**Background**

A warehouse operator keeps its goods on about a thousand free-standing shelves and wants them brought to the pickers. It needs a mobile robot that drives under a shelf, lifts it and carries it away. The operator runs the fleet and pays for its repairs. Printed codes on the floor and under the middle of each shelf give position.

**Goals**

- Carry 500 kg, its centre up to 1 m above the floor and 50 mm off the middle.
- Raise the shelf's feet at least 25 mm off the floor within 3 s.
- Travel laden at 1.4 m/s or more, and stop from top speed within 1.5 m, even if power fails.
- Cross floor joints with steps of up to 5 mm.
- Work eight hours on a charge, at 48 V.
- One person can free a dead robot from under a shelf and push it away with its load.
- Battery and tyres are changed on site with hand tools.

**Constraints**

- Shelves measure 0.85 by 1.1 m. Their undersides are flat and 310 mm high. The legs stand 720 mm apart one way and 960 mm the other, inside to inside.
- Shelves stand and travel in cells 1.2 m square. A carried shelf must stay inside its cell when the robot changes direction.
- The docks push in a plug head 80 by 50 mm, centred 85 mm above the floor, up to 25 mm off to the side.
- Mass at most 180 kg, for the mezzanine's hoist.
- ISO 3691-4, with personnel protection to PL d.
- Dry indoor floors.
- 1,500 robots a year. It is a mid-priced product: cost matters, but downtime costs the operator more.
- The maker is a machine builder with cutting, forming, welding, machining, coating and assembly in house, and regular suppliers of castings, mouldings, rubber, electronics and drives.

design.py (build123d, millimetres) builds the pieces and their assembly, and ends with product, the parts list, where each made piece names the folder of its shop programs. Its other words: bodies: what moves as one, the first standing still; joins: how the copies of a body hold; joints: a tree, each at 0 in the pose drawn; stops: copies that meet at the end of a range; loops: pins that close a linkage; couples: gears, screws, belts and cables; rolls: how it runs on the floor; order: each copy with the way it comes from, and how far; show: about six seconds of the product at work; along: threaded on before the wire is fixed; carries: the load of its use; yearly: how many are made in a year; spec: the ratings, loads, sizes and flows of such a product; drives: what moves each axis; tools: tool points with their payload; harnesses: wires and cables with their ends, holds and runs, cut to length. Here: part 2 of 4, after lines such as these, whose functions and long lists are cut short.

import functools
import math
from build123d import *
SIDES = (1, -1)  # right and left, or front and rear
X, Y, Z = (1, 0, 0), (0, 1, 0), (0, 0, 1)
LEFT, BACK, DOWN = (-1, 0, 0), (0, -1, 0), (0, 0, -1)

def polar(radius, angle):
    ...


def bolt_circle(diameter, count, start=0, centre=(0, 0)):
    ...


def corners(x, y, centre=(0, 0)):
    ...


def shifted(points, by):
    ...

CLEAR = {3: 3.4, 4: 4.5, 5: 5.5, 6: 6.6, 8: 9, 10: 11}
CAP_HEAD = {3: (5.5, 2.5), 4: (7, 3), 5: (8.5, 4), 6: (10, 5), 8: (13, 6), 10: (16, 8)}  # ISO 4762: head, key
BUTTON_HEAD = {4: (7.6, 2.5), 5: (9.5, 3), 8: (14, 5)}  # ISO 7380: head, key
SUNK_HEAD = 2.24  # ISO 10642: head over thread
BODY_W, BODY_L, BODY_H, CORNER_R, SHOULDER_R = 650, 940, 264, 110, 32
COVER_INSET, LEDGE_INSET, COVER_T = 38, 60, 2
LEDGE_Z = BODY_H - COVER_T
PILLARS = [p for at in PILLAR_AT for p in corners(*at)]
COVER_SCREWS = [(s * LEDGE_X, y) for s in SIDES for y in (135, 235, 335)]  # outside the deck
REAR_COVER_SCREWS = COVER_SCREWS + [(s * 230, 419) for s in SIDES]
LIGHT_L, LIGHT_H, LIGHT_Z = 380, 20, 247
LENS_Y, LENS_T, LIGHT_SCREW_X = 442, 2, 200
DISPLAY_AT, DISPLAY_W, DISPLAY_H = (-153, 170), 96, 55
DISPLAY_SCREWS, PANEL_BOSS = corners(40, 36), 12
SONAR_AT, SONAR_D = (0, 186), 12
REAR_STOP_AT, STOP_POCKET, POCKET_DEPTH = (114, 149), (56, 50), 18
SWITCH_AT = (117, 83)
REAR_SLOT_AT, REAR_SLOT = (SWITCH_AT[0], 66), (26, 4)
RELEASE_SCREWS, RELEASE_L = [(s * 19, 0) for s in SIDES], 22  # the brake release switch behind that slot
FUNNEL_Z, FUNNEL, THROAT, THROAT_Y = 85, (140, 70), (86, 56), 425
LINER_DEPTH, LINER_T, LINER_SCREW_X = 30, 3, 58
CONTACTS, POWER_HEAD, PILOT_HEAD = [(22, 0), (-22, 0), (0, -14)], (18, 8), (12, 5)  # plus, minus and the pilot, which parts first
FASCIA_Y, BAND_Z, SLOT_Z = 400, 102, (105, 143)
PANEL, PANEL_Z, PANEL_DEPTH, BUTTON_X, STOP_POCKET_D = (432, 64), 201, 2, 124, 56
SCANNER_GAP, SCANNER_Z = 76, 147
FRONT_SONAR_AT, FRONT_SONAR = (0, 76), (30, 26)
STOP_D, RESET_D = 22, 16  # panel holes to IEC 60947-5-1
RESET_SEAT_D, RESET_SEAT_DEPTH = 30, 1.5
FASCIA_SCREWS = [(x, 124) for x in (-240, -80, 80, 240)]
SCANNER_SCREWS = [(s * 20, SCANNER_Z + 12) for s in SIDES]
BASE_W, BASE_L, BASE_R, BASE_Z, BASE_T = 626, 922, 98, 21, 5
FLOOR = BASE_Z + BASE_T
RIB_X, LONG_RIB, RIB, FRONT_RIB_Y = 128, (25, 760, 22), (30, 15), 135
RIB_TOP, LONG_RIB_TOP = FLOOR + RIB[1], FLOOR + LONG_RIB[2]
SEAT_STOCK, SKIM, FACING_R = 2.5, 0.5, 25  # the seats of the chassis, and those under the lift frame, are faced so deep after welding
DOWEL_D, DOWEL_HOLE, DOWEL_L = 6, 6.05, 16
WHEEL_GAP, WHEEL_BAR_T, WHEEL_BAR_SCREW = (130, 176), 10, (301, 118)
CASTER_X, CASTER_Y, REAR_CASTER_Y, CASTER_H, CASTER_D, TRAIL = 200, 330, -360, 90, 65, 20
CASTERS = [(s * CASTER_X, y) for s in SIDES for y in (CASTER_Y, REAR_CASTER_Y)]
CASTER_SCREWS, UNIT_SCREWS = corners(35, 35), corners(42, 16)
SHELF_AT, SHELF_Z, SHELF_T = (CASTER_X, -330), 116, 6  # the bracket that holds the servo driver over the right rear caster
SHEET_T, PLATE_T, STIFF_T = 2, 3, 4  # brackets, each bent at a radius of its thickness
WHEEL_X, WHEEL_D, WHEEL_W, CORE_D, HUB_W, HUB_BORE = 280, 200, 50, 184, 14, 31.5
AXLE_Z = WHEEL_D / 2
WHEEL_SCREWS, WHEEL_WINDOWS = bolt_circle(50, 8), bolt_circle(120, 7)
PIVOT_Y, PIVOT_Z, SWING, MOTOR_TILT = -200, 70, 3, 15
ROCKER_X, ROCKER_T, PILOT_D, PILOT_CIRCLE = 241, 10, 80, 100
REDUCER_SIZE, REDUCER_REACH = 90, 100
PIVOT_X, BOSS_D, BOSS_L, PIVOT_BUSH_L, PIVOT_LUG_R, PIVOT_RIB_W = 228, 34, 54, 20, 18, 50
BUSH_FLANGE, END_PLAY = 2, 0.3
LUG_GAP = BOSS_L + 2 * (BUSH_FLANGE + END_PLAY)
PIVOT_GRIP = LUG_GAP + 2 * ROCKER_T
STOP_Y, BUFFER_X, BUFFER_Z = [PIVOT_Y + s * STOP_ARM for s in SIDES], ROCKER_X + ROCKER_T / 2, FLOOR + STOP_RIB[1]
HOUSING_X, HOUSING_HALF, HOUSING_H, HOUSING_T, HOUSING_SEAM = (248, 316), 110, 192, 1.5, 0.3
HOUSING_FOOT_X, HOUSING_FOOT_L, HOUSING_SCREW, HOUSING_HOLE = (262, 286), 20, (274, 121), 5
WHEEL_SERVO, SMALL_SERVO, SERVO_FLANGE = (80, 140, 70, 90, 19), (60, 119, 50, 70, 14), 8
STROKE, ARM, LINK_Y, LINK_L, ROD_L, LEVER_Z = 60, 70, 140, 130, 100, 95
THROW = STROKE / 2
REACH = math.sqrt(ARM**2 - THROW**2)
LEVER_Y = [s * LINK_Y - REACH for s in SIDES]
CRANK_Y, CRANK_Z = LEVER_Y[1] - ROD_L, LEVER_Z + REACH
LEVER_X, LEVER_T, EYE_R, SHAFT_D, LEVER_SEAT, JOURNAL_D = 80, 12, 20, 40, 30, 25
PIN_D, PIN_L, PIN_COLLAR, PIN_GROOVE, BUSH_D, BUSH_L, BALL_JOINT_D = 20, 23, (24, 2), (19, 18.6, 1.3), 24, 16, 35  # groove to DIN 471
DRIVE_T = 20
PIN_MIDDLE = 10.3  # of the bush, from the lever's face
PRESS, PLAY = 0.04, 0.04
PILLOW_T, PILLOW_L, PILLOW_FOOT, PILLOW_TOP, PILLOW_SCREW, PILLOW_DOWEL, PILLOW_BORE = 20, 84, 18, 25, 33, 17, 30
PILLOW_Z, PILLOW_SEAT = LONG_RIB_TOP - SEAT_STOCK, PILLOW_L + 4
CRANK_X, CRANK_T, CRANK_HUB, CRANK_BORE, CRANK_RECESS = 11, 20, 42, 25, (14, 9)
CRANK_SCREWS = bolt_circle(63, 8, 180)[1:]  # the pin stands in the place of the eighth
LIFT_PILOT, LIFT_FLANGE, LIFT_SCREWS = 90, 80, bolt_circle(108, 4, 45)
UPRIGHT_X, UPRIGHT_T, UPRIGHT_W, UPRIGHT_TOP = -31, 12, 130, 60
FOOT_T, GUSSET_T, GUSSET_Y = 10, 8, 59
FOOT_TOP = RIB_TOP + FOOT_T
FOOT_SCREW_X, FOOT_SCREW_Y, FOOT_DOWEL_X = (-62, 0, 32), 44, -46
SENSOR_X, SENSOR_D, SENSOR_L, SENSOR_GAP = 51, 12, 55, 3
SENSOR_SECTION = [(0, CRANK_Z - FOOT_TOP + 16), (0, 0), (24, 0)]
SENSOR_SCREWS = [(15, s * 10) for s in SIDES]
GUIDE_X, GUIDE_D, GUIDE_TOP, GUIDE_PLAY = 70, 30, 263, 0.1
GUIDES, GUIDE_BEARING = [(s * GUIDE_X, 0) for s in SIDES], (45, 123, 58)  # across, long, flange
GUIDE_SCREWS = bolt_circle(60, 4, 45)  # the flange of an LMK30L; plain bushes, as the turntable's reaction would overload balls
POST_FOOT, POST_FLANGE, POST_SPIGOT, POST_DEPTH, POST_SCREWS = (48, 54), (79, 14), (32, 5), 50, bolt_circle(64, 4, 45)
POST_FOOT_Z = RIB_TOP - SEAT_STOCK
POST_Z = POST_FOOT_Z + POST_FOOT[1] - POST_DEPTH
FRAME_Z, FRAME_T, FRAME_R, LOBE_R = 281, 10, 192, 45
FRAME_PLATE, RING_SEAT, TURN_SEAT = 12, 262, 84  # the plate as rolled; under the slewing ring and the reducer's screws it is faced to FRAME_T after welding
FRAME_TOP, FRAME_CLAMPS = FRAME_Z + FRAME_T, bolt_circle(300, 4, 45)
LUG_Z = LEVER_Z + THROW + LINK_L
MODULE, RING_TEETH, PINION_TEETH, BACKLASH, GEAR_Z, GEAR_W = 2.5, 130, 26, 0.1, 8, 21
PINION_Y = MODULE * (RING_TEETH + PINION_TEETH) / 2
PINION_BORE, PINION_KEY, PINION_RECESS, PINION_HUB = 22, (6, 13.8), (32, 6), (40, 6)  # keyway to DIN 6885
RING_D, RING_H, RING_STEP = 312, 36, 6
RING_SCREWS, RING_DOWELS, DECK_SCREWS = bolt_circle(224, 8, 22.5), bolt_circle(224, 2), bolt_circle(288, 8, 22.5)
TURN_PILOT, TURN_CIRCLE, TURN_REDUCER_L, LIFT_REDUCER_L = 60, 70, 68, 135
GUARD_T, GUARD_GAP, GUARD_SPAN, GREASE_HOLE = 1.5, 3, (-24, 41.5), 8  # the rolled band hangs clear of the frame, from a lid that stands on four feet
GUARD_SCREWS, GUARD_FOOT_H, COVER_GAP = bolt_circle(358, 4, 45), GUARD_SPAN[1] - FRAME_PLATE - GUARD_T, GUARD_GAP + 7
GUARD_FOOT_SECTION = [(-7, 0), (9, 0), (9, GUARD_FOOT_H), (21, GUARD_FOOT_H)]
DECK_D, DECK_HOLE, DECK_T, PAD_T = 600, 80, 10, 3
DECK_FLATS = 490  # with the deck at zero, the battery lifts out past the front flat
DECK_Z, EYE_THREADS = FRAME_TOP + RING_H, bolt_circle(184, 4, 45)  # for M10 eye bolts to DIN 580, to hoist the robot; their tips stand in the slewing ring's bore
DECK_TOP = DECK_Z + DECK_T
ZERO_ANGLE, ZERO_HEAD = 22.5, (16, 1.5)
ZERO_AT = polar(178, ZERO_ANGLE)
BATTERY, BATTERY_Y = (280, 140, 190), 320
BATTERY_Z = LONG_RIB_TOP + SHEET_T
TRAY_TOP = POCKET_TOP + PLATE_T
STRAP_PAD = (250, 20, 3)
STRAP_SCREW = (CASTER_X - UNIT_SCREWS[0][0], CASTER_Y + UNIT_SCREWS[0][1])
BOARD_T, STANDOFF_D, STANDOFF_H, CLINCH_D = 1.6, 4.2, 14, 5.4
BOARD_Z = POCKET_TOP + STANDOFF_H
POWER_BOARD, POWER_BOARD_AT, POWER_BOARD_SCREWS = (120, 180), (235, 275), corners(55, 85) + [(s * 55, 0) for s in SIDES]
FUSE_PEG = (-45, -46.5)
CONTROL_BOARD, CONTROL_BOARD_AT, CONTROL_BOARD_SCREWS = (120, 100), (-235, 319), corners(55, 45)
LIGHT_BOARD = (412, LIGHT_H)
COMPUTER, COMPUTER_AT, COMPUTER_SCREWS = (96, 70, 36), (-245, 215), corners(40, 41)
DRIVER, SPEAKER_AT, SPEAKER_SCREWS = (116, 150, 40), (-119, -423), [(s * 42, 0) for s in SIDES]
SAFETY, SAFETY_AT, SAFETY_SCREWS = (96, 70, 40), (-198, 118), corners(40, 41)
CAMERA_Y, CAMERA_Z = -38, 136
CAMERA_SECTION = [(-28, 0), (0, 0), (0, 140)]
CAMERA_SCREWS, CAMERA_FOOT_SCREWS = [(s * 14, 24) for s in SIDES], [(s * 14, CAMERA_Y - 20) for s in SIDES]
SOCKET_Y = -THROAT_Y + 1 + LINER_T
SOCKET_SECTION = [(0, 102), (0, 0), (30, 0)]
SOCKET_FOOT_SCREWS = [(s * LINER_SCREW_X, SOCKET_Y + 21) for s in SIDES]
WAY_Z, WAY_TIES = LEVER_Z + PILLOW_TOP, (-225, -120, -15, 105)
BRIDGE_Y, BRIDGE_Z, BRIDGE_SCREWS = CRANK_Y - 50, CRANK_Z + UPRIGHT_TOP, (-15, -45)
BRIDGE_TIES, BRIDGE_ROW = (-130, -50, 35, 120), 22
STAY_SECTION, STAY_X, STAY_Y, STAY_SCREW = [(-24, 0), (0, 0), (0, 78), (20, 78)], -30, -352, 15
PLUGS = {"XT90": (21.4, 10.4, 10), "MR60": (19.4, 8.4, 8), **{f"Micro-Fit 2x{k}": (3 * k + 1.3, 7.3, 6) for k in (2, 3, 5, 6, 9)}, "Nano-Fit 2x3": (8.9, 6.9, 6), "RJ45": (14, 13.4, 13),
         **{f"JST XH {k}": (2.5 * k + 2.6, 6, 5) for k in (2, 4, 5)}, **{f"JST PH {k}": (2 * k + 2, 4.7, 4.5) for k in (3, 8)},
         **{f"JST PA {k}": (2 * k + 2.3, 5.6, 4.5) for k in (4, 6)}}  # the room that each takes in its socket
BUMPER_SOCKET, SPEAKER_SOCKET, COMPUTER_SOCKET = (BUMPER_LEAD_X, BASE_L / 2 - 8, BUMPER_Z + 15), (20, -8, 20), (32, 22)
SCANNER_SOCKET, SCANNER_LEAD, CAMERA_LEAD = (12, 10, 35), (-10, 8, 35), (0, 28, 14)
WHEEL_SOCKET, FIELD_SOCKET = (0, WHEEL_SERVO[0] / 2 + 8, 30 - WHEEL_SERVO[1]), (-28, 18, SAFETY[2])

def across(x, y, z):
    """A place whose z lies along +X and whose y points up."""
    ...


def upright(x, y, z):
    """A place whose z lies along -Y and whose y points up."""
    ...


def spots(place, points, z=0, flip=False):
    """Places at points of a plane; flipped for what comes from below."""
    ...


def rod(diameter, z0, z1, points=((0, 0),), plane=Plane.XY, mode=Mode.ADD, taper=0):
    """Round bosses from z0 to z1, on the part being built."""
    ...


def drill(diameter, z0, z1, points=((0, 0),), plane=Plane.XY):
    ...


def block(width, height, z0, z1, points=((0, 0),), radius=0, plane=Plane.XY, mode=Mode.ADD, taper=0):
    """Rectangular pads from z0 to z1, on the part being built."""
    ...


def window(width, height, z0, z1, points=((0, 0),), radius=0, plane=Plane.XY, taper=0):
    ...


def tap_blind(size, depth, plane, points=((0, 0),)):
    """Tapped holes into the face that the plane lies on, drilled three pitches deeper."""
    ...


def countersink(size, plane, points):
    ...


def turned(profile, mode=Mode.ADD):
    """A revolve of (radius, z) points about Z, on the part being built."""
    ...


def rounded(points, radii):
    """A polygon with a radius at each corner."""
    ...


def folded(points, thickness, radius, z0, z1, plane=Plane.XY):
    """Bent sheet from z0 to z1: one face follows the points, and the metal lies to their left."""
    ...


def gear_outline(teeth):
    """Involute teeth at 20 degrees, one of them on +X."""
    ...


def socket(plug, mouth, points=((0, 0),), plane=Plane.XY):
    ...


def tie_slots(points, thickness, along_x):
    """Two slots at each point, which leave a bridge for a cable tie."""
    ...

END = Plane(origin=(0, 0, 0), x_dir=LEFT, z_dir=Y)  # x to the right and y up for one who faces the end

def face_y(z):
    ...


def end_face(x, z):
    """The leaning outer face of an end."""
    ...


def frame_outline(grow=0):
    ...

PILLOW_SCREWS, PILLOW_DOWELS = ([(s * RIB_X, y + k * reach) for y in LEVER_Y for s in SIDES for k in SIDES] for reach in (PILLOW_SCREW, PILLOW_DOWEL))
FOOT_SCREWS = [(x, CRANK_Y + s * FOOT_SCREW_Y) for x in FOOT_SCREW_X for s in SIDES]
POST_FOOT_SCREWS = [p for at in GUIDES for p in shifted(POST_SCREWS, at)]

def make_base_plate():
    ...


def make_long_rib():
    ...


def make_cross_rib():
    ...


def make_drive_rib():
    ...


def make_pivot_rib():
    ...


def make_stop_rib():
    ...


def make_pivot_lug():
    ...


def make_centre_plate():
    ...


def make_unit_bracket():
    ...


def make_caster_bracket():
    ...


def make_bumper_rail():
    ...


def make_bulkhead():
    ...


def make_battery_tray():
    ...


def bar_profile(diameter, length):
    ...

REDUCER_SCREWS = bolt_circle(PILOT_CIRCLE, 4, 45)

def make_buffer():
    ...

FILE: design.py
def pin_profile(deep, stock=0):
    """The lever's face is z = 0: press seat below it, collar and journal above."""
    tight, free, (groove, z, width) = (PIN_D + PRESS) / 2 + stock, (PIN_D - PLAY) / 2 + stock, PIN_GROOVE
    collar, high = PIN_COLLAR
    return [(0, -deep), (9.5, -deep), (tight, 1 - deep), (tight, 0), (collar / 2, 0), (collar / 2, high), (free, high), (free, z), (groove / 2, z),
            (groove / 2, z + width), (free, z + width), (free, PIN_L - 1), (9.2, PIN_L), (0, PIN_L)]


def make_pin():
    with BuildPart() as pin:
        turned(pin_profile(LEVER_T))
    return pin.part


def make_drive_pin():
    with BuildPart() as pin:
        turned(pin_profile(DRIVE_T))
    return pin.part


def make_lift_foot():
    with BuildPart() as foot:
        block(158, UPRIGHT_W + 10, 0, FOOT_T, radius=6)
        window(44, 44, 0, FOOT_T, [(20, 0)], 10)
        drill(DOWEL_HOLE, 0, FOOT_T, [(FOOT_DOWEL_X, s * FOOT_SCREW_Y) for s in SIDES])
        drill(CLEAR[10], 0, FOOT_T, [(x, s * FOOT_SCREW_Y) for x in FOOT_SCREW_X for s in SIDES])
        drill(4, 0, FOOT_T, [(SENSOR_X + x, y) for x, y in SENSOR_SCREWS])
    return foot.part


def make_lift_upright():
    half, sole = UPRIGHT_W / 2, FOOT_TOP - CRANK_Z
    with BuildPart() as plate:
        extrude(rounded([(half, sole), (half, UPRIGHT_TOP), (-half, UPRIGHT_TOP), (-half, sole)], [0, 30, 8, 0]), amount=UPRIGHT_T)
        drill(LIFT_PILOT, 0, UPRIGHT_T)
        drill(CLEAR[8], 0, UPRIGHT_T, LIFT_SCREWS)
        tap_blind(4, 9, Plane((0, UPRIGHT_TOP, UPRIGHT_T / 2), x_dir=X, z_dir=Y), [(y, 0) for y in BRIDGE_SCREWS])
    return plate.part


def make_gusset():
    with BuildPart() as gusset:
        extrude(rounded([(0, 0), (45, 0), (45, 8), (8, 60), (0, 60)], [0, 0, 3, 3, 0]), amount=GUSSET_T / 2, both=True)
    return gusset.part


def make_sensor_bracket():
    with BuildPart() as bracket:
        folded(SENSOR_SECTION, SHEET_T, SHEET_T, -45, 45)
        drill(SENSOR_D + 0.4, 0, SHEET_T, [(CRANK_Z - FOOT_TOP, s * THROW) for s in SIDES], Plane.YZ)
        drill(CLEAR[4], -SHEET_T, 0, SENSOR_SCREWS, Plane.XZ)
    return bracket.part


def make_guide_post():
    """Linear shafting, sold ground to h6."""
    with BuildPart() as post:
        turned(bar_profile(GUIDE_D, GUIDE_TOP - POST_Z))
    return post.part


POST_VENT = 22


def make_post_foot():
    """The post is pressed in down to the shoulder, and can be pressed out from below; the flange's underside is z = 0."""
    (body, top), (flange, thick), (spigot, deep), bore = POST_FOOT, POST_FLANGE, POST_SPIGOT, (GUIDE_D - PRESS) / 2
    with BuildPart() as foot:
        turned([(POST_VENT / 2, -deep), (spigot / 2 - 0.5, -deep), (spigot / 2, 0.5 - deep), (spigot / 2, 0), (flange / 2, 0), (flange / 2, thick), (body / 2 + 1, thick), (body / 2, thick + 1),
                (body / 2, top - 1), (body / 2 - 1, top), (bore + 0.5, top), (bore, top - 0.5), (bore, top - POST_DEPTH), (POST_VENT / 2, top - POST_DEPTH)])
        drill(CLEAR[8], 0, thick, POST_SCREWS)
    return foot.part


# ---------------------------------------------------------------- turntable

TURN_SCREWS = bolt_circle(TURN_CIRCLE, 4, 45, (0, PINION_Y))
GUIDE_FACING = (2 * GUIDE_X + 76, 76, FACING_R + 1)  # long, wide, corner
GUIDE_BEARING_SCREWS = [(s * GUIDE_X + x, y) for s in SIDES for x, y in GUIDE_SCREWS]


def frame_plate():
    """The lift frame before it is faced and drilled."""
    with BuildPart() as plate:
        extrude(frame_outline(), amount=FRAME_PLATE)
        window(DECK_HOLE - 6, 180, 0, FRAME_PLATE, radius=30)
        drill(44, 0, FRAME_PLATE, [polar(156, a) for a in (-30, -8, 188, 210, 259, 281)])
        drill(GUIDE_BEARING[0], 0, FRAME_PLATE, GUIDES)
        drill(TURN_PILOT, 0, FRAME_PLATE, [(0, PINION_Y)])
        drill(CLEAR[8], 0, FRAME_PLATE, FRAME_CLAMPS)
    return plate.part


def make_lift_frame():
    with BuildPart() as frame:
        add(frame_plate())
        drill(RING_SEAT, FRAME_T, FRAME_PLATE)
        drill(TURN_SEAT, FRAME_T, FRAME_PLATE, [(0, PINION_Y)])
        window(*GUIDE_FACING[:2], 0, SKIM, radius=GUIDE_FACING[2])
        drill(CLEAR[6], 0, FRAME_T, TURN_SCREWS)
        drill(6, 0, FRAME_T, GUIDE_BEARING_SCREWS)
        drill(8, 0, FRAME_T, RING_SCREWS)
        drill(DOWEL_D, 0, FRAME_T, RING_DOWELS)
        drill(SENSOR_D, 0, FRAME_PLATE, [ZERO_AT])
        drill(4, 0, FRAME_PLATE, GUARD_SCREWS)
    return frame.part


def make_frame_lug():
    high = FRAME_Z - LUG_Z
    with BuildPart() as lug:
        rod(2 * EYE_R, 0, LEVER_T)
        block(2 * EYE_R, high, 0, LEVER_T, [(0, high / 2)])
        drill(PIN_D, 0, LEVER_T)
    return lug.part


LOBE_ANGLE = math.degrees(math.acos((FRAME_R - LOBE_R) / PINION_Y))  # from the lobe's tip to where the straights begin
GUARD_SEAM = Plane(Vector(0, PINION_Y / 2) + Vector(polar((FRAME_R + LOBE_R) / 2, 90 - LOBE_ANGLE)), x_dir=(*polar(1, 180 - LOBE_ANGLE), 0), z_dir=(*polar(1, 90 - LOBE_ANGLE), 0))


def make_guard():
    with BuildPart() as guard:
        for grow, mode in ((GUARD_T + GUARD_GAP, Mode.ADD), (GUARD_GAP, Mode.SUBTRACT)):
            extrude(Plane.XY.offset(GUARD_SPAN[0]) * frame_outline(grow), amount=GUARD_SPAN[1] - GUARD_SPAN[0], mode=mode)
        window(0.3, 200, 0, GUARD_GAP + 2 * GUARD_T, plane=GUARD_SEAM)
        drill(GREASE_HOLE, PINION_Y, BODY_L / 2, [(0, FRAME_T + GEAR_Z + GEAR_W / 2)], END)  # with the deck raised, a grease gun's needle reaches the pinion
    return guard.part


def make_gear_cover():
    """The guard's lid covers the teeth from above."""
    with BuildPart() as cover:
        extrude(frame_outline(GUARD_T + GUARD_GAP), amount=GUARD_T)
        drill(RING_D + 6, 0, GUARD_T)
        drill(SENSOR_D + 10, 0, GUARD_T, [ZERO_AT])
        drill(10, 0, GUARD_T, GUARD_SCREWS)  # the screws' way in; pins in these holes place the feet for welding
    return cover.part


def make_guard_foot():
    with BuildPart() as foot:
        folded(GUARD_FOOT_SECTION, GUARD_T, GUARD_T, -8, 8)
        drill(CLEAR[5], -GUARD_T, 0, plane=Plane.XZ)
    return foot.part


def make_pinion():
    with BuildPart() as pinion:
        extrude(gear_outline(PINION_TEETH), amount=GEAR_W, dir=Z)
        rod(PINION_HUB[0], -PINION_HUB[1], 0)
        drill(PINION_BORE, -PINION_HUB[1], GEAR_W)
        drill(PINION_RECESS[0], GEAR_W - PINION_RECESS[1], GEAR_W)
        window(PINION_KEY[1], PINION_KEY[0], -PINION_HUB[1], GEAR_W, [(PINION_KEY[1] / 2, 0)])
    return pinion.part


def deck_disc(inset, thickness):
    with BuildPart() as disc:
        rod(DECK_D - 2 * inset, 0, thickness)
        block(DECK_D + 2, DECK_FLATS - 2 * inset, 0, thickness, mode=Mode.INTERSECT)
        drill(DECK_HOLE + 2 * inset, 0, thickness)
    return disc.part


def make_deck():
    """One plate, smooth underneath; the zero mark is the only steel that passes over the zero switch."""
    with BuildPart() as deck:
        add(deck_disc(0, DECK_T))
        countersink(8, Plane.XY.offset(DECK_T), DECK_SCREWS)
        drill(10, 0, DECK_T, EYE_THREADS + [ZERO_AT])
    return deck.part


PAD_INSET = 8


def make_deck_pad():
    with BuildPart() as pad:
        add(deck_disc(PAD_INSET, PAD_T))
        drill(20, 0, PAD_T, DECK_SCREWS)
        drill(28, 0, PAD_T, EYE_THREADS)
    return pad.part


# ---------------------------------------------------------------- carriers of the electrics


def tray(side, standoffs, nuts=()):
    """It lies on a front caster bracket; x and y are the product's."""
    caster = (side * CASTER_X, CASTER_Y)
    with BuildPart() as plate:
        block(152, 207, 0, PLATE_T, [(side * 226, 267.5)], 6)
        drill(11, 0, PLATE_T, corners(*CASTER_SCREWS[0], caster)[1::2])
        window(11, 24, 0, PLATE_T, [(x, y + 6) for x, y in corners(*CASTER_SCREWS[0], caster)[::2]], 5)
        drill(CLEAR[5], 0, PLATE_T, corners(*UNIT_SCREWS[0], caster))
        drill(STANDOFF_D, 0, PLATE_T, standoffs)
        if nuts:
            drill(CLINCH_D, 0, PLATE_T, nuts)
    return plate.part


POWER_STANDOFFS, CONTROL_STANDOFFS = shifted(POWER_BOARD_SCREWS, POWER_BOARD_AT), shifted(CONTROL_BOARD_SCREWS, CONTROL_BOARD_AT)


def make_power_tray():
    return tray(1, POWER_STANDOFFS)


def make_control_tray():
    return tray(-1, CONTROL_STANDOFFS, shifted(COMPUTER_SCREWS, COMPUTER_AT))


def make_cable_way():
    """It lies on two pillow blocks; ties go round its necks."""
    with BuildPart() as way:
        block(26, 360, 0, SHEET_T, [(0, -60)], 4)
        window(12, 8, 0, SHEET_T, [(s * 13, y) for s in SIDES for y in WAY_TIES], 2)
        drill(5, 0, SHEET_T, [(0, y) for y in LEVER_Y])
    return way.part


def make_cable_bridge():
    """It carries the cables across, over the lift drive."""
    with BuildPart() as bridge:
        block(280, 84, 0, STIFF_T, [(-5, 2)], 6)
        tie_slots([(x, s * BRIDGE_ROW) for x in BRIDGE_TIES for s in SIDES], STIFF_T, True)
        drill(CLEAR[4], 0, STIFF_T, [(UPRIGHT_X + UPRIGHT_T / 2, CRANK_Y + y - BRIDGE_Y) for y in BRIDGE_SCREWS])
    return bridge.part


def make_cable_stay():
    with BuildPart() as stay:
        folded(STAY_SECTION, SHEET_T, SHEET_T, -8, 8)
        drill(CLEAR[4], -SHEET_T, 0, [(-STAY_SCREW, 0)], Plane.XZ)
    return stay.part


def make_camera_bracket():
    with BuildPart() as bracket:
        folded(CAMERA_SECTION, PLATE_T, PLATE_T, -22, 22)
        drill(CLEAR[3], -PLATE_T, 0, [(CAMERA_Z - RIB_TOP + s * z, x) for s in SIDES for x, z in CAMERA_SCREWS], Plane.YZ)
        drill(CLEAR[4], -PLATE_T, 0, [(y - CAMERA_Y, x) for x, y in CAMERA_FOOT_SCREWS], Plane.XZ)
    return bracket.part


def make_socket_bracket():
    middle = FUNNEL_Z - FLOOR
    with BuildPart() as bracket:
        folded(SOCKET_SECTION, STIFF_T, STIFF_T, -68, 68)
        window(THROAT[1] + 8, THROAT[0] + 8, 0, STIFF_T, [(middle, 0)], 6, Plane.YZ)
        drill(4, 0, STIFF_T, [(middle, s * LINER_SCREW_X) for s in SIDES], Plane.YZ)
        drill(CLEAR[4], -STIFF_T, 0, [(y - SOCKET_Y, x) for x, y in SOCKET_FOOT_SCREWS], Plane.XZ)
    return bracket.part


def board(size, screws):
    with BuildPart() as bare:
        block(*size, 0, BOARD_T)
        drill(3.2, 0, BOARD_T, screws)
    return bare.part


def make_power_board():
    with BuildPart() as bare:
        add(board(POWER_BOARD, POWER_BOARD_SCREWS))
        drill(2.4, 0, BOARD_T, [FUSE_PEG])
    return bare.part


def make_control_board():
    return board(CONTROL_BOARD, CONTROL_BOARD_SCREWS)


LIGHT_BOARD_SCREWS = [(s * LIGHT_SCREW_X, 0) for s in SIDES]


def make_light_board():
    return board(LIGHT_BOARD, LIGHT_BOARD_SCREWS)


# ---------------------------------------------------------------- bought parts


def hexagon(across_flats, z0, z1, mode=Mode.ADD):
    with BuildSketch(Plane.XY.offset(z0)) as section:
        RegularPolygon(across_flats / 2, 6, major_radius=False)
    extrude(section.sketch, amount=z1 - z0, mode=mode)


@functools.cache
def make_screw(name):
    standard, size = name.split()
    d, length = (float(v) for v in size.lstrip("M").split("x"))
    r = d / 2
    shank = [(0, -length), (r - 0.4, -length), (r, 0.4 - length)]
    with BuildPart() as screw:
        if standard == "ISO4762":
            head, key = CAP_HEAD[d]
            turned(shank + [(r, 0), (head / 2, 0), (head / 2, 0.9 * d), (0.45 * head, d), (0, d)])
            hexagon(key, 0.45 * d, d, Mode.SUBTRACT)
        elif standard == "ISO7380":
            head, key = BUTTON_HEAD[d]
            turned(shank + [(r, 0), (head / 2, 0), (head / 2, 0.08 * d), (0.45 * head, 0.22 * d), (0.22 * head, 0.55 * d), (0, 0.55 * d)])
            hexagon(key, 0.2 * d, d, Mode.SUBTRACT)
        elif standard == "ISO10642":
            turned(shank + [(r, r - SUNK_HEAD * r), (SUNK_HEAD * r, 0), (0, 0)])
            hexagon(min(d - 2, 5), -0.4 * d, 0, Mode.SUBTRACT)
        else:
            turned([(0, -length), (0.3, -length), (r, 0.8 * d - length), (r, 0), (2.75, 0), (2.75, 1.4), (1.8, 2.4), (0, 2.4)])
            window(2.8, 0.7, 1.1, 3)
            window(0.7, 2.8, 1.1, 3)
    return screw.part


@functools.cache
def make_nut(size, across_flats, height):
    with BuildPart() as nut:
        hexagon(across_flats, 0, height)
        drill(size, 0, height)
    return nut.part


@functools.cache
def make_ring(bore, outside, z0, z1):
    """Washers, inserts and standoffs."""
    with BuildPart() as ring:
        rod(outside, z0, z1)
        drill(bore, z0, z1)
    return ring.part


def make_clinch_nut():
    with BuildPart() as nut:
        turned([(2, -0.9), (CLINCH_D / 2, -0.9), (CLINCH_D / 2, 0), (3.95, 0), (3.95, 2), (2, 2)])
    return nut.part


def make_bush(bore, outside, length):
    """The face of its flange from which the barrel rises is z = 0."""
    with BuildPart() as bush:
        rod(outside, 0, length)
        rod(2 * outside - bore, -BUSH_FLANGE, 0)
        drill(bore, -BUSH_FLANGE, length)
        ends = bush.edges().group_by(Axis.Z)
        chamfer(ends[-1] + ends[0].sort_by(SortBy.RADIUS)[:1], 0.5)
    return bush.part


def make_zero_mark():
    head, high = ZERO_HEAD
    with BuildPart() as screw:
        turned([(0, -8), (4.5, -8), (5, -7.5), (5, 0), (head / 2, 0), (head / 2, high), (0, high)])
        hexagon(5, high - 4, high, Mode.SUBTRACT)
    return screw.part


def make_rod_bearing():
    with BuildPart() as bearing:
        rod(BALL_JOINT_D, -6, 6)
        chamfer(bearing.edges(), 0.5)
        rod(24, -8, 8)
        drill(PIN_D, -8, 8)
    return bearing.part


def make_circlip():
    with BuildPart() as clip:
        rod(24, 0, 1.2)
        block(5, 11, 0, 1.2, [(11, 0)], 1.5)
        drill(PIN_GROOVE[0], 0, 1.2)
        window(14, 2, 0, 1.2, [(10, 0)])
        drill(2, 0, 1.2, [(11.3, s * 3.2) for s in SIDES])
    return clip.part


def make_dowel():
    with BuildPart() as dowel:
        turned([(0, 0), (2.4, 0), (3, 0.6), (3, 15.4), (2.4, 16), (0, 16)])
        drill(3.6, 0, 16)
        window(3, 0.5, 0, 16, [(2.5, 0)])
    return dowel.part


def make_caster_plate():
    """The caster's top face is z = 0."""
    with BuildPart() as plate:
        block(90, 90, -6, 0, radius=8)
        rod(68, -13, -6)
        rod(16, -18, -13)
        rod(26, -18, -16)
        drill(CLEAR[8], -6, 0, CASTER_SCREWS)
    return plate.part


def make_caster_fork():
    axle = (-TRAIL, CASTER_D / 2 - CASTER_H)
    with BuildPart() as fork:
        rod(68, -22, -13.05)
        extrude(Plane.YZ * rounded([(-30, -20), (-36, axle[1] - 12), (-10, axle[1] - 12), (28, -20)], [0, 10, 14, 0]), amount=6, both=True)
        drill(16.1, -18, -13)
        drill(26.1, -18.05, -15.95)
        drill(12.05, -6, 6, [axle], Plane.YZ)
    return fork.part


def make_caster_wheel():
    r = CASTER_D / 2
    half = [(6, 6.2), (12, 6.2), (12, 7), (r - 2, 7), (r, 9), (r, 23), (r - 2, 25), (22, 25), (21, 23), (9, 23), (9, 25), (0, 25)]
    with BuildPart() as wheels:
        turned([(x, -z) for x, z in half[::-1]] + half)
    return wheels.part


def motor_leads(servo):
    """Where the power and the encoder lead leave a motor."""
    return [(s * 16, *WHEEL_SOCKET[1:]) for s in SIDES] if servo is WHEEL_SERVO else [(s * 9, servo[0] / 2 + 10, -53) for s in SIDES]


def make_servo(servo):
    """Stator, brake and encoder in their case; the flange is z = 0 and the shaft points up."""
    size, length, pilot, circle, shaft = servo
    relief = polar(circle / 2, 45)[0] - 5.2
    with BuildPart() as motor:
        block(size, size, 22 - length, 0, radius=5)
        block(size - 6, size - 6, -length, 22 - length, radius=8)
        window(30, 30, -length, -SERVO_FLANGE, corners(relief + 15, relief + 15), 5)
        rod(pilot, 0, 3)
        drill(CLEAR[5], -SERVO_FLANGE, 0, bolt_circle(circle, 4, 45))
        drill(shaft + 0.05, 28 - length, 3)
        drill(size / 2 + 1, -56.05, -13.95)
        z = motor_leads(servo)[0][2]
        if servo is WHEEL_SERVO:
            block(46, 16, z, z + 26, [(0, size / 2 + 6)], 3)
            socket("Nano-Fit 2x3", 0, plane=Plane(WHEEL_SOCKET, x_dir=X, z_dir=DOWN))  # brake and speed encoder
        else:
            block(34, 12, z - 10, z + 10, [(0, size / 2 + 4)], 2)
    return motor.part


def make_servo_rotor(servo):
    size, length, pilot, circle, shaft = servo
    with BuildPart() as rotor:
        rod(shaft, 30 - length, 28)
        rod(size / 2, -56, -14)
        block(4, 5, 8, 28, [(shaft / 2, 0)])
    return rotor.part


def make_reducer_input(servo, length):
    """The input hub, keyed on the motor's shaft; the motor's flange is z = 0."""
    shaft = servo[4]
    with BuildPart() as hub:
        rod(shaft + 12, 6, 32)
        rod(10, 32, length)
        drill(shaft, 6, 29)
        window(4.2, 5, 6, 29, [(shaft / 2, 0)])
    return hub.part


def motor_seat(servo, plane, depth):
    """Pilot, tapped holes and the room for the input hub; the plane's z points into the reducer."""
    drill(servo[2], 0, 4, plane=plane)
    drill(servo[4] + 6, 0, 6, plane=plane)
    drill(servo[4] + 12.05, 5.95, 32.05, plane=plane)
    drill(10.1, 32, depth, plane=plane)
    drill(5, 0, 11, bolt_circle(servo[3], 4, 45), plane)


WHEEL_MOTOR_SEAT = Plane((REDUCER_REACH, 0, -REDUCER_SIZE / 2), x_dir=Z, z_dir=LEFT)
FLANGE_REACH = WHEEL_X - HUB_W / 2 - ROCKER_X


def make_wheel_reducer():
    """Its mounting face is z = 0, the output points up and the input along +x."""
    with BuildPart() as case:
        block(REDUCER_SIZE, REDUCER_SIZE, -REDUCER_SIZE, 0, radius=12)
        chamfer(case.edges().group_by(Axis.Z)[0], 8)
        rod(76, 0, 60, plane=WHEEL_MOTOR_SEAT)
        block(WHEEL_SERVO[0], WHEEL_SERVO[0], 0, 22, radius=5, plane=WHEEL_MOTOR_SEAT)
        turned([(0, 0), (PILOT_D / 2, 0), (PILOT_D / 2, ROCKER_T), (PILOT_D / 2 - 1, ROCKER_T + 2), (PILOT_D / 2 - 1, 24), (0, 24)])
        drill(63.05, -20, 24)
        drill(68.05, -60.05, -19.95)
        drill(8, -15, 0, REDUCER_SCREWS)
        motor_seat(WHEEL_SERVO, WHEEL_MOTOR_SEAT, 70)
    return case.part


def make_wheel_reducer_output():
    with BuildPart() as output:
        turned([(0, -60), (34, -60), (34, -20), (31.5, -20), (31.5, FLANGE_REACH), (HUB_BORE / 2, FLANGE_REACH), (HUB_BORE / 2, FLANGE_REACH + 7), (HUB_BORE / 2 - 1, FLANGE_REACH + 8), (0, FLANGE_REACH + 8)])
        drill(6, FLANGE_REACH - 14, FLANGE_REACH, WHEEL_SCREWS)
    return output.part


def make_lift_reducer():
    pilot = LIFT_PILOT / 2
    with BuildPart() as case:
        turned([(0, -115), (39, -115), (39, -46), (57, -40), (57, 0), (pilot, 0), (pilot, 15), (pilot - 1, 16), (0, 16)])
        block(115, 115, -18, 0, radius=24)
        block(62, 62, -LIFT_REDUCER_L, -115, radius=5)
        drill(LIFT_FLANGE + 0.05, -0.05, 16)
        drill(60.05, -20, 0)
        drill(70.05, -38.05, -19.95)
        drill(8, -16, 0, LIFT_SCREWS)
        motor_seat(SMALL_SERVO, Plane.XY.offset(-LIFT_REDUCER_L), 100)
    return case.part


LIFT_REACH = CRANK_X - CRANK_T - UPRIGHT_X
TURN_SHAFT_END = FRAME_T + GEAR_Z + GEAR_W - PINION_RECESS[1] - 0.5


def make_lift_reducer_output():
    """Planet carrier and flange, with a spigot for the crank."""
    flange, spigot = LIFT_FLANGE / 2, CRANK_BORE / 2
    with BuildPart() as output:
        turned([(0, -38), (35, -38), (35, -20), (30, -20), (30, 0), (flange, 0), (flange, LIFT_REACH), (spigot, LIFT_REACH), (spigot, LIFT_REACH + 7), (spigot - 1, LIFT_REACH + 8), (0, LIFT_REACH + 8)])
        drill(10.1, -38, -25.5)
        drill(8, LIFT_REACH - 16, LIFT_REACH, CRANK_SCREWS)
    return output.part


def make_turn_reducer():
    pilot = TURN_PILOT / 2
    with BuildPart() as case:
        turned([(0, -52), (36, -52), (40, -48), (40, 0), (pilot, 0), (pilot, 5), (pilot - 1, 6), (0, 6)])
        block(62, 62, -TURN_REDUCER_L, -52, radius=5)
        drill(30.05, -12, 6)
        drill(56.05, -28.05, -11.95)
        drill(6, -12, 0, bolt_circle(TURN_CIRCLE, 4, 45))
        motor_seat(SMALL_SERVO, Plane.XY.offset(-TURN_REDUCER_L), 42)
    return case.part


def make_turn_reducer_output():
    """Planet carrier and shaft, with its key and a thread in its end."""
    shoulder, r = FRAME_T + GEAR_Z - PINION_HUB[1], PINION_BORE / 2
    with BuildPart() as output:
        turned([(0, -28), (28, -28), (28, -12), (15, -12), (15, shoulder), (r, shoulder), (r, TURN_SHAFT_END - 0.6), (r - 0.6, TURN_SHAFT_END), (0, TURN_SHAFT_END)])
        drill(10.1, -28, -15.5)
        block(6, PINION_KEY[0], shoulder + 1, shoulder + 19, [(PINION_KEY[1] - 3.3, 0)])
        drill(8, TURN_SHAFT_END - 18, TURN_SHAFT_END)
    return output.part


def make_guide_bearing():
    """Its flange's face is z = 0, with a pilot above; the bushes end where the post does when the frame is raised."""
    outside, length, flange = GUIDE_BEARING
    with BuildPart() as bearing:
        rod(outside, -length, 6)
        drill(GUIDE_D + GUIDE_PLAY, -length, 6)
        chamfer(bearing.edges().filter_by(GeomType.CIRCLE), 1)
        block(flange, flange, -8, 0, radius=4)
        drill(GUIDE_D + 3, GUIDE_TOP - FRAME_Z - 2, 6)
        drill(CLEAR[6], -8, 0, GUIDE_SCREWS)
    return bearing.part


def ball_race(gap):
    return [(128 + gap, 12), (134 + gap, 18), (128 + gap, 24)]


def make_slewing_inner_ring():
    top = RING_H - RING_STEP
    with BuildPart() as ring:
        turned([(100, 0), (128, 0), *ball_race(0), (128, top), (100, top)])
        drill(CLEAR[8], 0, top, RING_SCREWS)
        drill(14.5, top - 9, top, RING_SCREWS)
        drill(DOWEL_HOLE, 0, 10, RING_DOWELS)
    return ring.part


def make_slewing_gear_ring():
    with BuildPart() as ring:
        extrude(Plane.XY.offset(GEAR_Z) * gear_outline(RING_TEETH), amount=GEAR_W, dir=Z)
        rod(RING_D, RING_STEP, RING_H)
        turned([(0, 0), (128.1, 0), *ball_race(0.1), (128.1, RING_H), (0, RING_H)], Mode.SUBTRACT)
        drill(8, RING_H - 16, RING_H, DECK_SCREWS)
    return ring.part

BATTERY_SOCKET, GAUGE_SOCKET = (BATTERY[0] / 2 + 4, -30, 160), (-BATTERY[0] / 2, 0, 130)


def make_battery():
    with BuildPart() as pack:
        block(*BATTERY[:2], 0, BATTERY[2])
        fillet(pack.edges(), 4)
        block(26, 15, 0, BATTERY_SOCKET[0], [BATTERY_SOCKET[1:]], 2, Plane.YZ)
        socket("XT90", BATTERY_SOCKET[0], [BATTERY_SOCKET[1:]], Plane.YZ)
        socket("Micro-Fit 2x2", 0, plane=Plane(GAUGE_SOCKET, x_dir=Y, z_dir=LEFT))
        window(24, 60, BATTERY[2] - 18, BATTERY[2], [(s * 105, -25) for s in SIDES], 6)  # grips
    return pack.part


def make_strap_pad():
    with BuildPart() as pad:
        block(*STRAP_PAD[:2], 0, STRAP_PAD[2])
    return pad.part


# Sockets on top of the servo driver
MOTOR_PLUG, ENCODER_PLUG, ENCODER_BRAKE_PLUG = "MR60", "JST PA 4", "JST PA 6"
DRIVER_SOCKETS = {"right": (-12, 16, MOTOR_PLUG), "right enc": (10, 16, ENCODER_PLUG), "left": (10, -16, MOTOR_PLUG), "left enc": (-14, -16, ENCODER_PLUG),
                  "lift": (10, -44, MOTOR_PLUG), "lift enc": (-14, -44, ENCODER_BRAKE_PLUG), "turn": (-14, 62, MOTOR_PLUG), "turn enc": (-22, 38, ENCODER_BRAKE_PLUG),
                  "supply": (42, 60, "XT90"), "limits": (-44, -44, "Micro-Fit 2x3"), "zero": (-38, 54, "Micro-Fit 2x2"), "control": (40, -62, "Micro-Fit 2x5")}


def make_servo_driver():
    with BuildPart() as driver:
        block(*DRIVER[:2], 0, DRIVER[2], radius=5)
        window(34, 50, 5, DRIVER[2], [(s * 50, 0) for s in SIDES], 5)
        window(4, 8, 4, DRIVER[2] - 6, [(x, s * DRIVER[1] / 2) for s in SIDES for x in range(-45, 46, 9)])  # cooling ribs
        drill(CLEAR[5], 0, 5, UNIT_SCREWS)
        for x, y, plug in DRIVER_SOCKETS.values():
            block(PLUGS[plug][0] + 3, PLUGS[plug][1] + 3, DRIVER[2], DRIVER[2] + 2, [(x, y)])
            socket(plug, DRIVER[2] + 2, [(x, y)])
    return driver.part


COMPUTER_PORTS = [(-22, 20), (-2, 20), (20, 20)]  # RJ45, on its inner side


def make_computer():
    with BuildPart() as computer:
        block(*COMPUTER[:2], 0, COMPUTER[2], radius=4)
        block(COMPUTER[0], COMPUTER[1] + 24, 0, 2, radius=4)
        drill(CLEAR[4], 0, 2, COMPUTER_SCREWS)
        window(3, COMPUTER[1], COMPUTER[2] - 4, COMPUTER[2], [(x, 0) for x in range(-24, 19, 6)])  # cooling ribs
        socket("RJ45", COMPUTER[0] / 2, COMPUTER_PORTS, Plane.YZ)
        socket("Micro-Fit 2x2", COMPUTER[2], [COMPUTER_SOCKET])
        rod(10, COMPUTER[2], COMPUTER[2] + 85, [(-37, -20)], taper=1)  # aerial
    return computer.part


def make_safety_controller():
    with BuildPart() as controller:
        block(*SAFETY[:2], 0, SAFETY[2], radius=4)
        block(SAFETY[0], SAFETY[1] + 24, 0, 3, radius=4)
        drill(CLEAR[4], 0, 3, SAFETY_SCREWS)
        socket("Micro-Fit 2x9", SAFETY[2])
        socket("Micro-Fit 2x6", SAFETY[2], [FIELD_SOCKET[:2]])
    return controller.part


def make_speaker():
    """It sounds downward, through the base."""
    with BuildPart() as speaker:
        block(98, 16, 0, 5, radius=7)
        rod(66, 0, SPEAKER_SOCKET[2])
        turned([(0, 0), (30, 0), (10, 7), (0, 4)], Mode.SUBTRACT)
        socket("JST XH 2", SPEAKER_SOCKET[2], [SPEAKER_SOCKET[:2]])
        drill(CLEAR[5], 0, 5, SPEAKER_SCREWS)
    return speaker.part


def make_camera():
    """It looks along +z from z = 0, the middle between the two cameras."""
    with BuildPart() as camera:
        block(44, 22 - CAMERA_Y, 3, 44, [(0, 11 + CAMERA_Y / 2)], 3)
        turned([(0, 44), (28, 44), (28, 56), (25, 56), (16, 50), (10, 50), (10, 58), (7, 58), (7, 56), (0, 57)])  # ring light and lens
        rod(10, 22, CAMERA_LEAD[1], [CAMERA_LEAD[::2]], END)
        drill(3, CAMERA_Y, CAMERA_Y + 7, CAMERA_SCREWS, END)
    return camera.part


def make_scanner():
    """It hangs head down; z = 0 is the underside of its body."""
    with BuildPart() as scanner:
        block(50, 50, 0, 35, radius=3)
        turned([(0, -35), (14, -35), (16, -33), (22, -4), (22, 0), (0, 0)])
        drill(3, -25, -18, shifted(SCANNER_SCREWS, (0, -SCANNER_Z)), END)
        socket("JST PH 8", SCANNER_SOCKET[2], [SCANNER_SOCKET[:2]])
    return scanner.part


BUTTON_L = 20


def panel_unit(thread, plug, head):
    """A unit for a round panel hole; the panel's face is z = 0."""
    with BuildPart() as unit:
        turned([(0, -BUTTON_L), (thread / 2 - 0.7, -BUTTON_L), (thread / 2 - 0.7, -14), (thread / 2, -14), (thread / 2, 0), *head])
        socket(plug, BUTTON_L, plane=-Plane.XY)
    return unit.part


def make_stop_button():
    return panel_unit(STOP_D, "JST XH 4", [(14.5, 0), (14.5, 3), (9, 4), (9, 9), (16, 10), (16, 16), (14, 18), (8, 19.5), (0, 20)])


def make_reset_button():
    return panel_unit(RESET_D, "JST XH 2", [(11, 0), (11, 2), (9, 2.5), (8, 2.5), (8, 4), (0, 4.5)])


def make_main_switch():
    return panel_unit(STOP_D, "JST XH 2", [(12.5, 0), (12, 1.5), (9.5, 1.5), (9, 1), (0, 1)])


def make_release_switch():
    """The shell's face is z = 0. Its slider ends inside the slot, where a key or a screwdriver moves it."""
    with BuildPart() as switch:
        block(46, 10, -PANEL_BOSS - 2, -PANEL_BOSS, radius=3)
        block(28, 10, -RELEASE_L, -PANEL_BOSS)
        block(8, REAR_SLOT[1] - 1, -PANEL_BOSS, -2, [(-4, 0)])
        drill(CLEAR[3], -PANEL_BOSS - 2, -PANEL_BOSS, RELEASE_SCREWS)
        socket("JST XH 5", RELEASE_L, plane=-Plane.XY)
    return switch.part


def make_sonar():
    return panel_unit(SENSOR_D, "JST PH 3", [(7.5, 0), (7, 1.5), (5, 1.5), (5, 1), (0, 1)])


def make_front_sonar():
    with BuildPart() as sonar:
        add(panel_unit(SENSOR_D, "JST PH 3", [(0, 0)]))
        block(*FRONT_SONAR, 0, 2, radius=2)
        window(FRONT_SONAR[0] - 6, FRONT_SONAR[1] - 6, 1, 2, radius=1)
        rod(15, 1, 2)
    return sonar.part


def make_proximity_switch():
    """Its sensing face is z = 0."""
    with BuildPart() as switch:
        turned([(0, -SENSOR_L), (4, -SENSOR_L), (5, -44), (SENSOR_D / 2, -44), (SENSOR_D / 2, -0.5), (5.5, 0), (0, 0)])
    return switch.part


def make_display():
    """Its glass is z = 0."""
    with BuildPart() as display:
        block(DISPLAY_W, DISPLAY_H, -PANEL_BOSS, 0, radius=2.7)
        block(DISPLAY_W + 10, 82, -PANEL_BOSS - 2, -PANEL_BOSS, radius=3)
        block(70, 44, -PANEL_BOSS - 8, -PANEL_BOSS, radius=2)
        drill(CLEAR[3], -PANEL_BOSS - 2, -PANEL_BOSS, DISPLAY_SCREWS)
        socket("JST XH 4", BUTTON_L, plane=-Plane.XY)
    return display.part


# ---------------------------------------------------------------- places

HERE, REAR = Location(), Rot(0, 0, 180)
ENDS = (HERE, REAR)
CASTER_AT = spots(HERE, CASTERS, CASTER_H)
REDUCER_AT = [Plane((s * ROCKER_X, 0, AXLE_Z), x_dir=(0, *polar(1, 180 - MOTOR_TILT)), z_dir=(s, 0, 0)).location for s in SIDES]
WHEEL_MOTOR_AT = [place * WHEEL_MOTOR_SEAT.location * Rot(0, 0, turn) for place, turn in zip(REDUCER_AT, (180, 0))]
WHEEL_AT = [place * Pos(0, 0, WHEEL_X - ROCKER_X) for place in REDUCER_AT]
LEVER_TURN = Rot(0, 0, math.degrees(math.asin(THROW / ARM)))
LEVERS = [(s, y) for y in LEVER_Y for s in SIDES]  # front right, front left, rear right, rear left
PILLOW_AT = [across(s * RIB_X, y, LEVER_Z) for s, y in LEVERS]
LINK_X, TIE_X = LEVER_X - PIN_MIDDLE, LEVER_X + LEVER_T + PIN_MIDDLE


def pointing(way, x, y, z):
    return Plane((x, y, z), x_dir=Y, z_dir=(way, 0, 0)).location


def lever_face(side):
    return side * (LEVER_X + LEVER_T / 2) - LEVER_T / 2


PIN_AT = ([pointing(-s, s * LEVER_X, y + REACH, LEVER_Z + THROW) for s, y in LEVERS]  # 1 to 4: levers to links
          + [pointing(-s, s * LEVER_X, y + REACH, LUG_Z) for s, y in LEVERS]  # 5 to 8: links to frame
          + [pointing(s, s * (LEVER_X + LEVER_T), y - THROW, CRANK_Z) for s, y in LEVERS]  # 9 to 12: tie rods
          + [pointing(1, CRANK_X, y - THROW, CRANK_Z) for y in (LEVER_Y[1], CRANK_Y)])  # 13, 14: connecting rod
PIVOT_AT = [pointing(s, s * PIVOT_X, PIVOT_Y, PIVOT_Z) for s in SIDES]
PIVOT_PIN_AT = [at * Pos(0, 0, PIVOT_GRIP / 2) * Rot(180, 0, 0) for at in PIVOT_AT]
LIFT_AT = across(UPRIGHT_X, CRANK_Y, CRANK_Z)
LIFT_MOTOR_AT = LIFT_AT * Pos(0, 0, -LIFT_REDUCER_L)
CRANK_AT = across(CRANK_X, CRANK_Y, CRANK_Z)
LIFT_SENSOR_AT = [pointing(-1, CRANK_X + PIN_L + SENSOR_GAP, CRANK_Y + s * THROW, CRANK_Z) for s in SIDES]
FRAME_AT = Pos(0, 0, FRAME_Z)
GUARD_FOOT_AT = [FRAME_AT * Plane((x, y, FRAME_PLATE), x_dir=(-y, x, 0), z_dir=(x, y, 0)).location for x, y in GUARD_SCREWS]
TURN_AT = Pos(0, PINION_Y, FRAME_Z) * Rot(0, 0, -90)
TURN_MOTOR_AT = TURN_AT * Pos(0, 0, -TURN_REDUCER_L)
PINION_AT = TURN_AT * Pos(0, 0, FRAME_T + GEAR_Z)
ZERO_SENSOR_AT = Pos(*ZERO_AT, DECK_Z - ZERO_HEAD[1] - SENSOR_GAP)
DOWEL_AT = (spots(FRAME_AT, RING_DOWELS, 1) + spots(HERE, PILLOW_DOWELS, PILLOW_Z - DOWEL_L / 2)  # 1, 2: slewing ring; 3 to 10: pillow blocks
            + spots(HERE, [(FOOT_DOWEL_X, CRANK_Y + s * FOOT_SCREW_Y) for s in SIDES], RIB_TOP - DOWEL_L / 2))  # 11, 12: lift foot
CAMERA_AT = [Pos(0, 0, CAMERA_Z) * Rot(0, turn, 0) for turn in (0, 180)]
LINER_AT = Plane((0, SOCKET_Y - LINER_T, FUNNEL_Z), x_dir=X, z_dir=Y).location
CONTACT_AT = spots(LINER_AT, CONTACTS, LINER_DEPTH - LINER_T)
LIGHT_BOARD_AT = [end * END.location * Pos(0, LIGHT_Z, LENS_Y - BOARD_T) for end in ENDS]
STOP_AT = [end * END.location * Pos(x, z, face_y(z) - POCKET_DEPTH) for end, (x, z) in zip(ENDS, ((-BUTTON_X, PANEL_Z), REAR_STOP_AT))]
RESET_AT = END.location * Pos(BUTTON_X, PANEL_Z, face_y(PANEL_Z) - PANEL_DEPTH - RESET_SEAT_DEPTH)
MAIN_SWITCH_AT, RELEASE_AT, SONAR_PLACE, DISPLAY_PLACE = (REAR * end_face(*at).location for at in (SWITCH_AT, REAR_SLOT_AT, SONAR_AT, DISPLAY_AT))
SCANNER_AT, FRONT_SONAR_PLACE = Pos(0, FASCIA_Y + 25, SCANNER_Z), end_face(*FRONT_SONAR_AT).location
DRIVER_AT, SPEAKER_PLACE = Pos(*SHELF_AT, SHELF_Z + SHELF_T), Pos(*SPEAKER_AT, FLOOR)
COMPUTER_PLACE, SAFETY_PLACE, BATTERY_AT = Pos(*COMPUTER_AT, TRAY_TOP), Pos(*SAFETY_AT, FLOOR), Pos(0, BATTERY_Y, BATTERY_Z)
STAY_FEET = [(STAY_X, FRONT_RIB_Y, RIB_TOP), *((s * RIB_X, STAY_Y, LONG_RIB_TOP) for s in SIDES)]
STAY_AT = [across(x, y - STAY_SCREW, z) * Rot(0, 180, 0) for x, y, z in STAY_FEET]
INSERT_AT = spots(HERE, COVER_SCREWS, LEDGE_Z) + spots(REAR, REAR_COVER_SCREWS, LEDGE_Z)
TRAY_SCREWS = [(s * x, y) for s in SIDES for x, y in shifted(UNIT_SCREWS, (CASTER_X, CASTER_Y)) if (x, y) != STRAP_SCREW]

# Each kind of screw by its job: size and places. Those that name no thread lock are held by their tightening torque alone.
SCREWS = {
    "Caster screw, thread lock": ("ISO4762 M8x14", [p for at in CASTER_AT for p in spots(at, CASTER_SCREWS, -6, True)]),
    "Base screw": ("ISO10642 M6x16", spots(HERE, PILLARS, BASE_Z, True)),
    "Housing screw, thread lock": ("ISO7380 M4x6", spots(HERE, corners(*HOUSING_SCREW), FLOOR + HOUSING_T)),
    "Wheel bar screw": ("ISO4762 M5x16", spots(HERE, corners(*WHEEL_BAR_SCREW), FLOOR + WHEEL_BAR_T)),
    "Post screw, thread lock": ("ISO4762 M8x25", spots(HERE, POST_FOOT_SCREWS, POST_FOOT_Z + POST_FLANGE[1])),
    "Wheel reducer screw": ("ISO4762 M8x20", [p for at in REDUCER_AT for p in spots(at, REDUCER_SCREWS, ROCKER_T)]),
    "Wheel screw": ("ISO4762 M6x25", [p for at in WHEEL_AT for p in spots(at, WHEEL_SCREWS, HUB_W / 2)]),
    "Motor screw": ("ISO4762 M5x16", [p for at, servo in zip([*WHEEL_MOTOR_AT, LIFT_MOTOR_AT, TURN_MOTOR_AT], [WHEEL_SERVO] * 2 + [SMALL_SERVO] * 2)
                                      for p in spots(at, bolt_circle(servo[3], 4, 45), -SERVO_FLANGE, True)]),
    "Pillow screw": ("ISO4762 M8x30", spots(HERE, PILLOW_SCREWS, PILLOW_Z + PILLOW_FOOT)),
    "Lift foot screw": ("ISO4762 M10x20", spots(HERE, FOOT_SCREWS, FOOT_TOP)),
    "Lift reducer screw": ("ISO4762 M8x25", spots(LIFT_AT, LIFT_SCREWS, UPRIGHT_T)),
    "Crank screw, thread lock": ("ISO4762 M8x25", spots(CRANK_AT, CRANK_SCREWS, -CRANK_RECESS[1])),
    "Guide screw": ("ISO4762 M6x16", spots(FRAME_AT, GUIDE_BEARING_SCREWS, SKIM - 8, True)),
    "Turn reducer screw": ("ISO4762 M6x20", spots(FRAME_AT, TURN_SCREWS, FRAME_T)),
    "Pinion screw, thread lock": ("ISO7380 M8x16", [PINION_AT * Pos(0, 0, GEAR_W - PINION_RECESS[1] + 3)]),
    "Ring screw": ("ISO4762 M8x30", spots(HERE, RING_SCREWS, FRAME_TOP + RING_H - RING_STEP - 9)),
    "Guard screw": ("ISO7380 M4x8", spots(FRAME_AT, GUARD_SCREWS, FRAME_PLATE + GUARD_T)),
    "Deck screw, thread lock": ("ISO10642 M8x20", spots(HERE, DECK_SCREWS, DECK_TOP)),
    "Controller screw": ("ISO7380 M4x8", spots(SAFETY_PLACE, SAFETY_SCREWS, 3)),
    "Camera screw": ("ISO4762 M3x8", [p for at in CAMERA_AT for p in spots(at * END.location, CAMERA_SCREWS, CAMERA_Y - PLATE_T, True)]),
    "Camera bracket screw": ("ISO7380 M4x8", spots(HERE, CAMERA_FOOT_SCREWS, RIB_TOP + PLATE_T)),
    "Sensor bracket screw": ("ISO7380 M4x8", spots(Pos(SENSOR_X, CRANK_Y), SENSOR_SCREWS, FOOT_TOP + SHEET_T)),
    "Socket bracket screw": ("ISO7380 M4x10", spots(HERE, SOCKET_FOOT_SCREWS, FLOOR + STIFF_T)),
    "Liner screw": ("ISO7380 M4x8", spots(LINER_AT, [(s * LINER_SCREW_X, 0) for s in SIDES], 0, True)),
    "Way screw": ("ISO7380 M4x8", spots(HERE, [(s * RIB_X, y) for s, y in LEVERS], WAY_Z + SHEET_T)),
    "Bridge screw": ("ISO7380 M4x10", spots(HERE, [(UPRIGHT_X + UPRIGHT_T / 2, CRANK_Y + y) for y in BRIDGE_SCREWS], BRIDGE_Z + STIFF_T)),
    "Stay screw": ("ISO7380 M4x8", [Pos(x, y, z + SHEET_T) for x, y, z in STAY_FEET]),
    "Tray screw": ("ISO4762 M5x10", spots(HERE, TRAY_SCREWS, TRAY_TOP)),
    "Strap screw": ("ISO4762 M5x10", spots(HERE, [(s * STRAP_SCREW[0], STRAP_SCREW[1]) for s in SIDES], TRAY_TOP + SHEET_T)),
    "Unit screw": ("ISO4762 M5x10", spots(DRIVER_AT, UNIT_SCREWS, 5) + spots(SPEAKER_PLACE, SPEAKER_SCREWS, 5)),
    "Computer screw": ("ISO7380 M4x8", spots(COMPUTER_PLACE, COMPUTER_SCREWS, 2)),
    "Board screw": ("ISO4762 M3x8", spots(HERE, POWER_STANDOFFS + CONTROL_STANDOFFS, BOARD_Z + BOARD_T)),
    "Scanner screw": ("ISO4762 M3x10", spots(END.location, SCANNER_SCREWS, FASCIA_Y - STIFF_T, True)),
    "Light screw": ("TAPPING 2.9x13", [p for at in LIGHT_BOARD_AT for p in spots(at, LIGHT_BOARD_SCREWS, 0, True)]),
    "Display screw": ("TAPPING 2.9x9.5", spots(DISPLAY_PLACE, DISPLAY_SCREWS, -PANEL_BOSS - 2, True)),
    "Switch screw": ("TAPPING 2.9x9.5", spots(RELEASE_AT, RELEASE_SCREWS, -PANEL_BOSS - 2, True)),
    "Pillar screw": ("ISO10642 M5x16", spots(HERE, PILLARS, LEDGE_Z)),
    "Fascia screw": ("ISO7380 M4x8", spots(END.location, FASCIA_SCREWS, FASCIA_Y + 3)),
    "Cover screw": ("ISO7380 M4x8", [at * Pos(0, 0, COVER_T) for at in INSERT_AT]),
}


def many(piece, places):
    return [place * piece for place in places]


def screws(job):
    size, places = SCREWS[job]
    return many(make_screw(size), places)


if __name__ == "__main__":
    assembly = Compound(children=[
        Pos(0, 0, BASE_Z) * make_base_plate(),  # Base plate-1
        *many(make_long_rib(), [Pos(s * RIB_X, 0, FLOOR) for s in SIDES]),  # Long rib
        *many(make_cross_rib(), [Pos(0, y, FLOOR) for y in (FRONT_RIB_Y, PIVOT_Y)]),  # Cross rib
        *many(make_drive_rib(), [Pos(0, CRANK_Y + s * FOOT_SCREW_Y, FLOOR) for s in SIDES]),  # Drive rib
        *many(make_pivot_rib(), [Pos(0, PIVOT_Y, FLOOR) * end for end in ENDS]),  # Pivot rib
        *many(make_stop_rib(), [Pos(0, y, FLOOR) * end for end in ENDS for y in STOP_Y]),  # Stop rib
        *many(make_pivot_lug(), [Pos(0, PIVOT_Y) * end * across(PIVOT_X + x, 0, PIVOT_Z) for end in ENDS for x in (LUG_GAP / 2, -PIVOT_GRIP / 2)]),  # Pivot lug
        Pos(0, 0, FLOOR) * make_centre_plate(),  # Centre plate-1
        *many(make_caster_bracket(), [across(x, y, CASTER_H) for x, y in CASTERS[::2]]),  # Caster bracket
        across(*SHELF_AT, SHELF_Z) * make_unit_bracket(),  # Unit bracket-1
        *many(make_bumper_rail(), [Pos(0, 0, FLOOR) * end for end in ENDS]),  # Bumper rail
        upright(0, FASCIA_Y, 0) * make_bulkhead(),  # Bulkhead-1
        across(0, BATTERY_Y, LONG_RIB_TOP) * make_battery_tray(),  # Battery tray-1
        *many(make_caster_plate(), CASTER_AT),  # Caster plate
        *many(make_caster_fork(), CASTER_AT),  # Caster fork
        *many(make_caster_wheel(), [across(x, y - TRAIL, CASTER_D / 2) for x, y in CASTERS]),  # Caster wheel
        *many(make_buffer(), [Pos(s * BUFFER_X, y, BUFFER_Z) for s in SIDES for y in STOP_Y]),  # Buffer
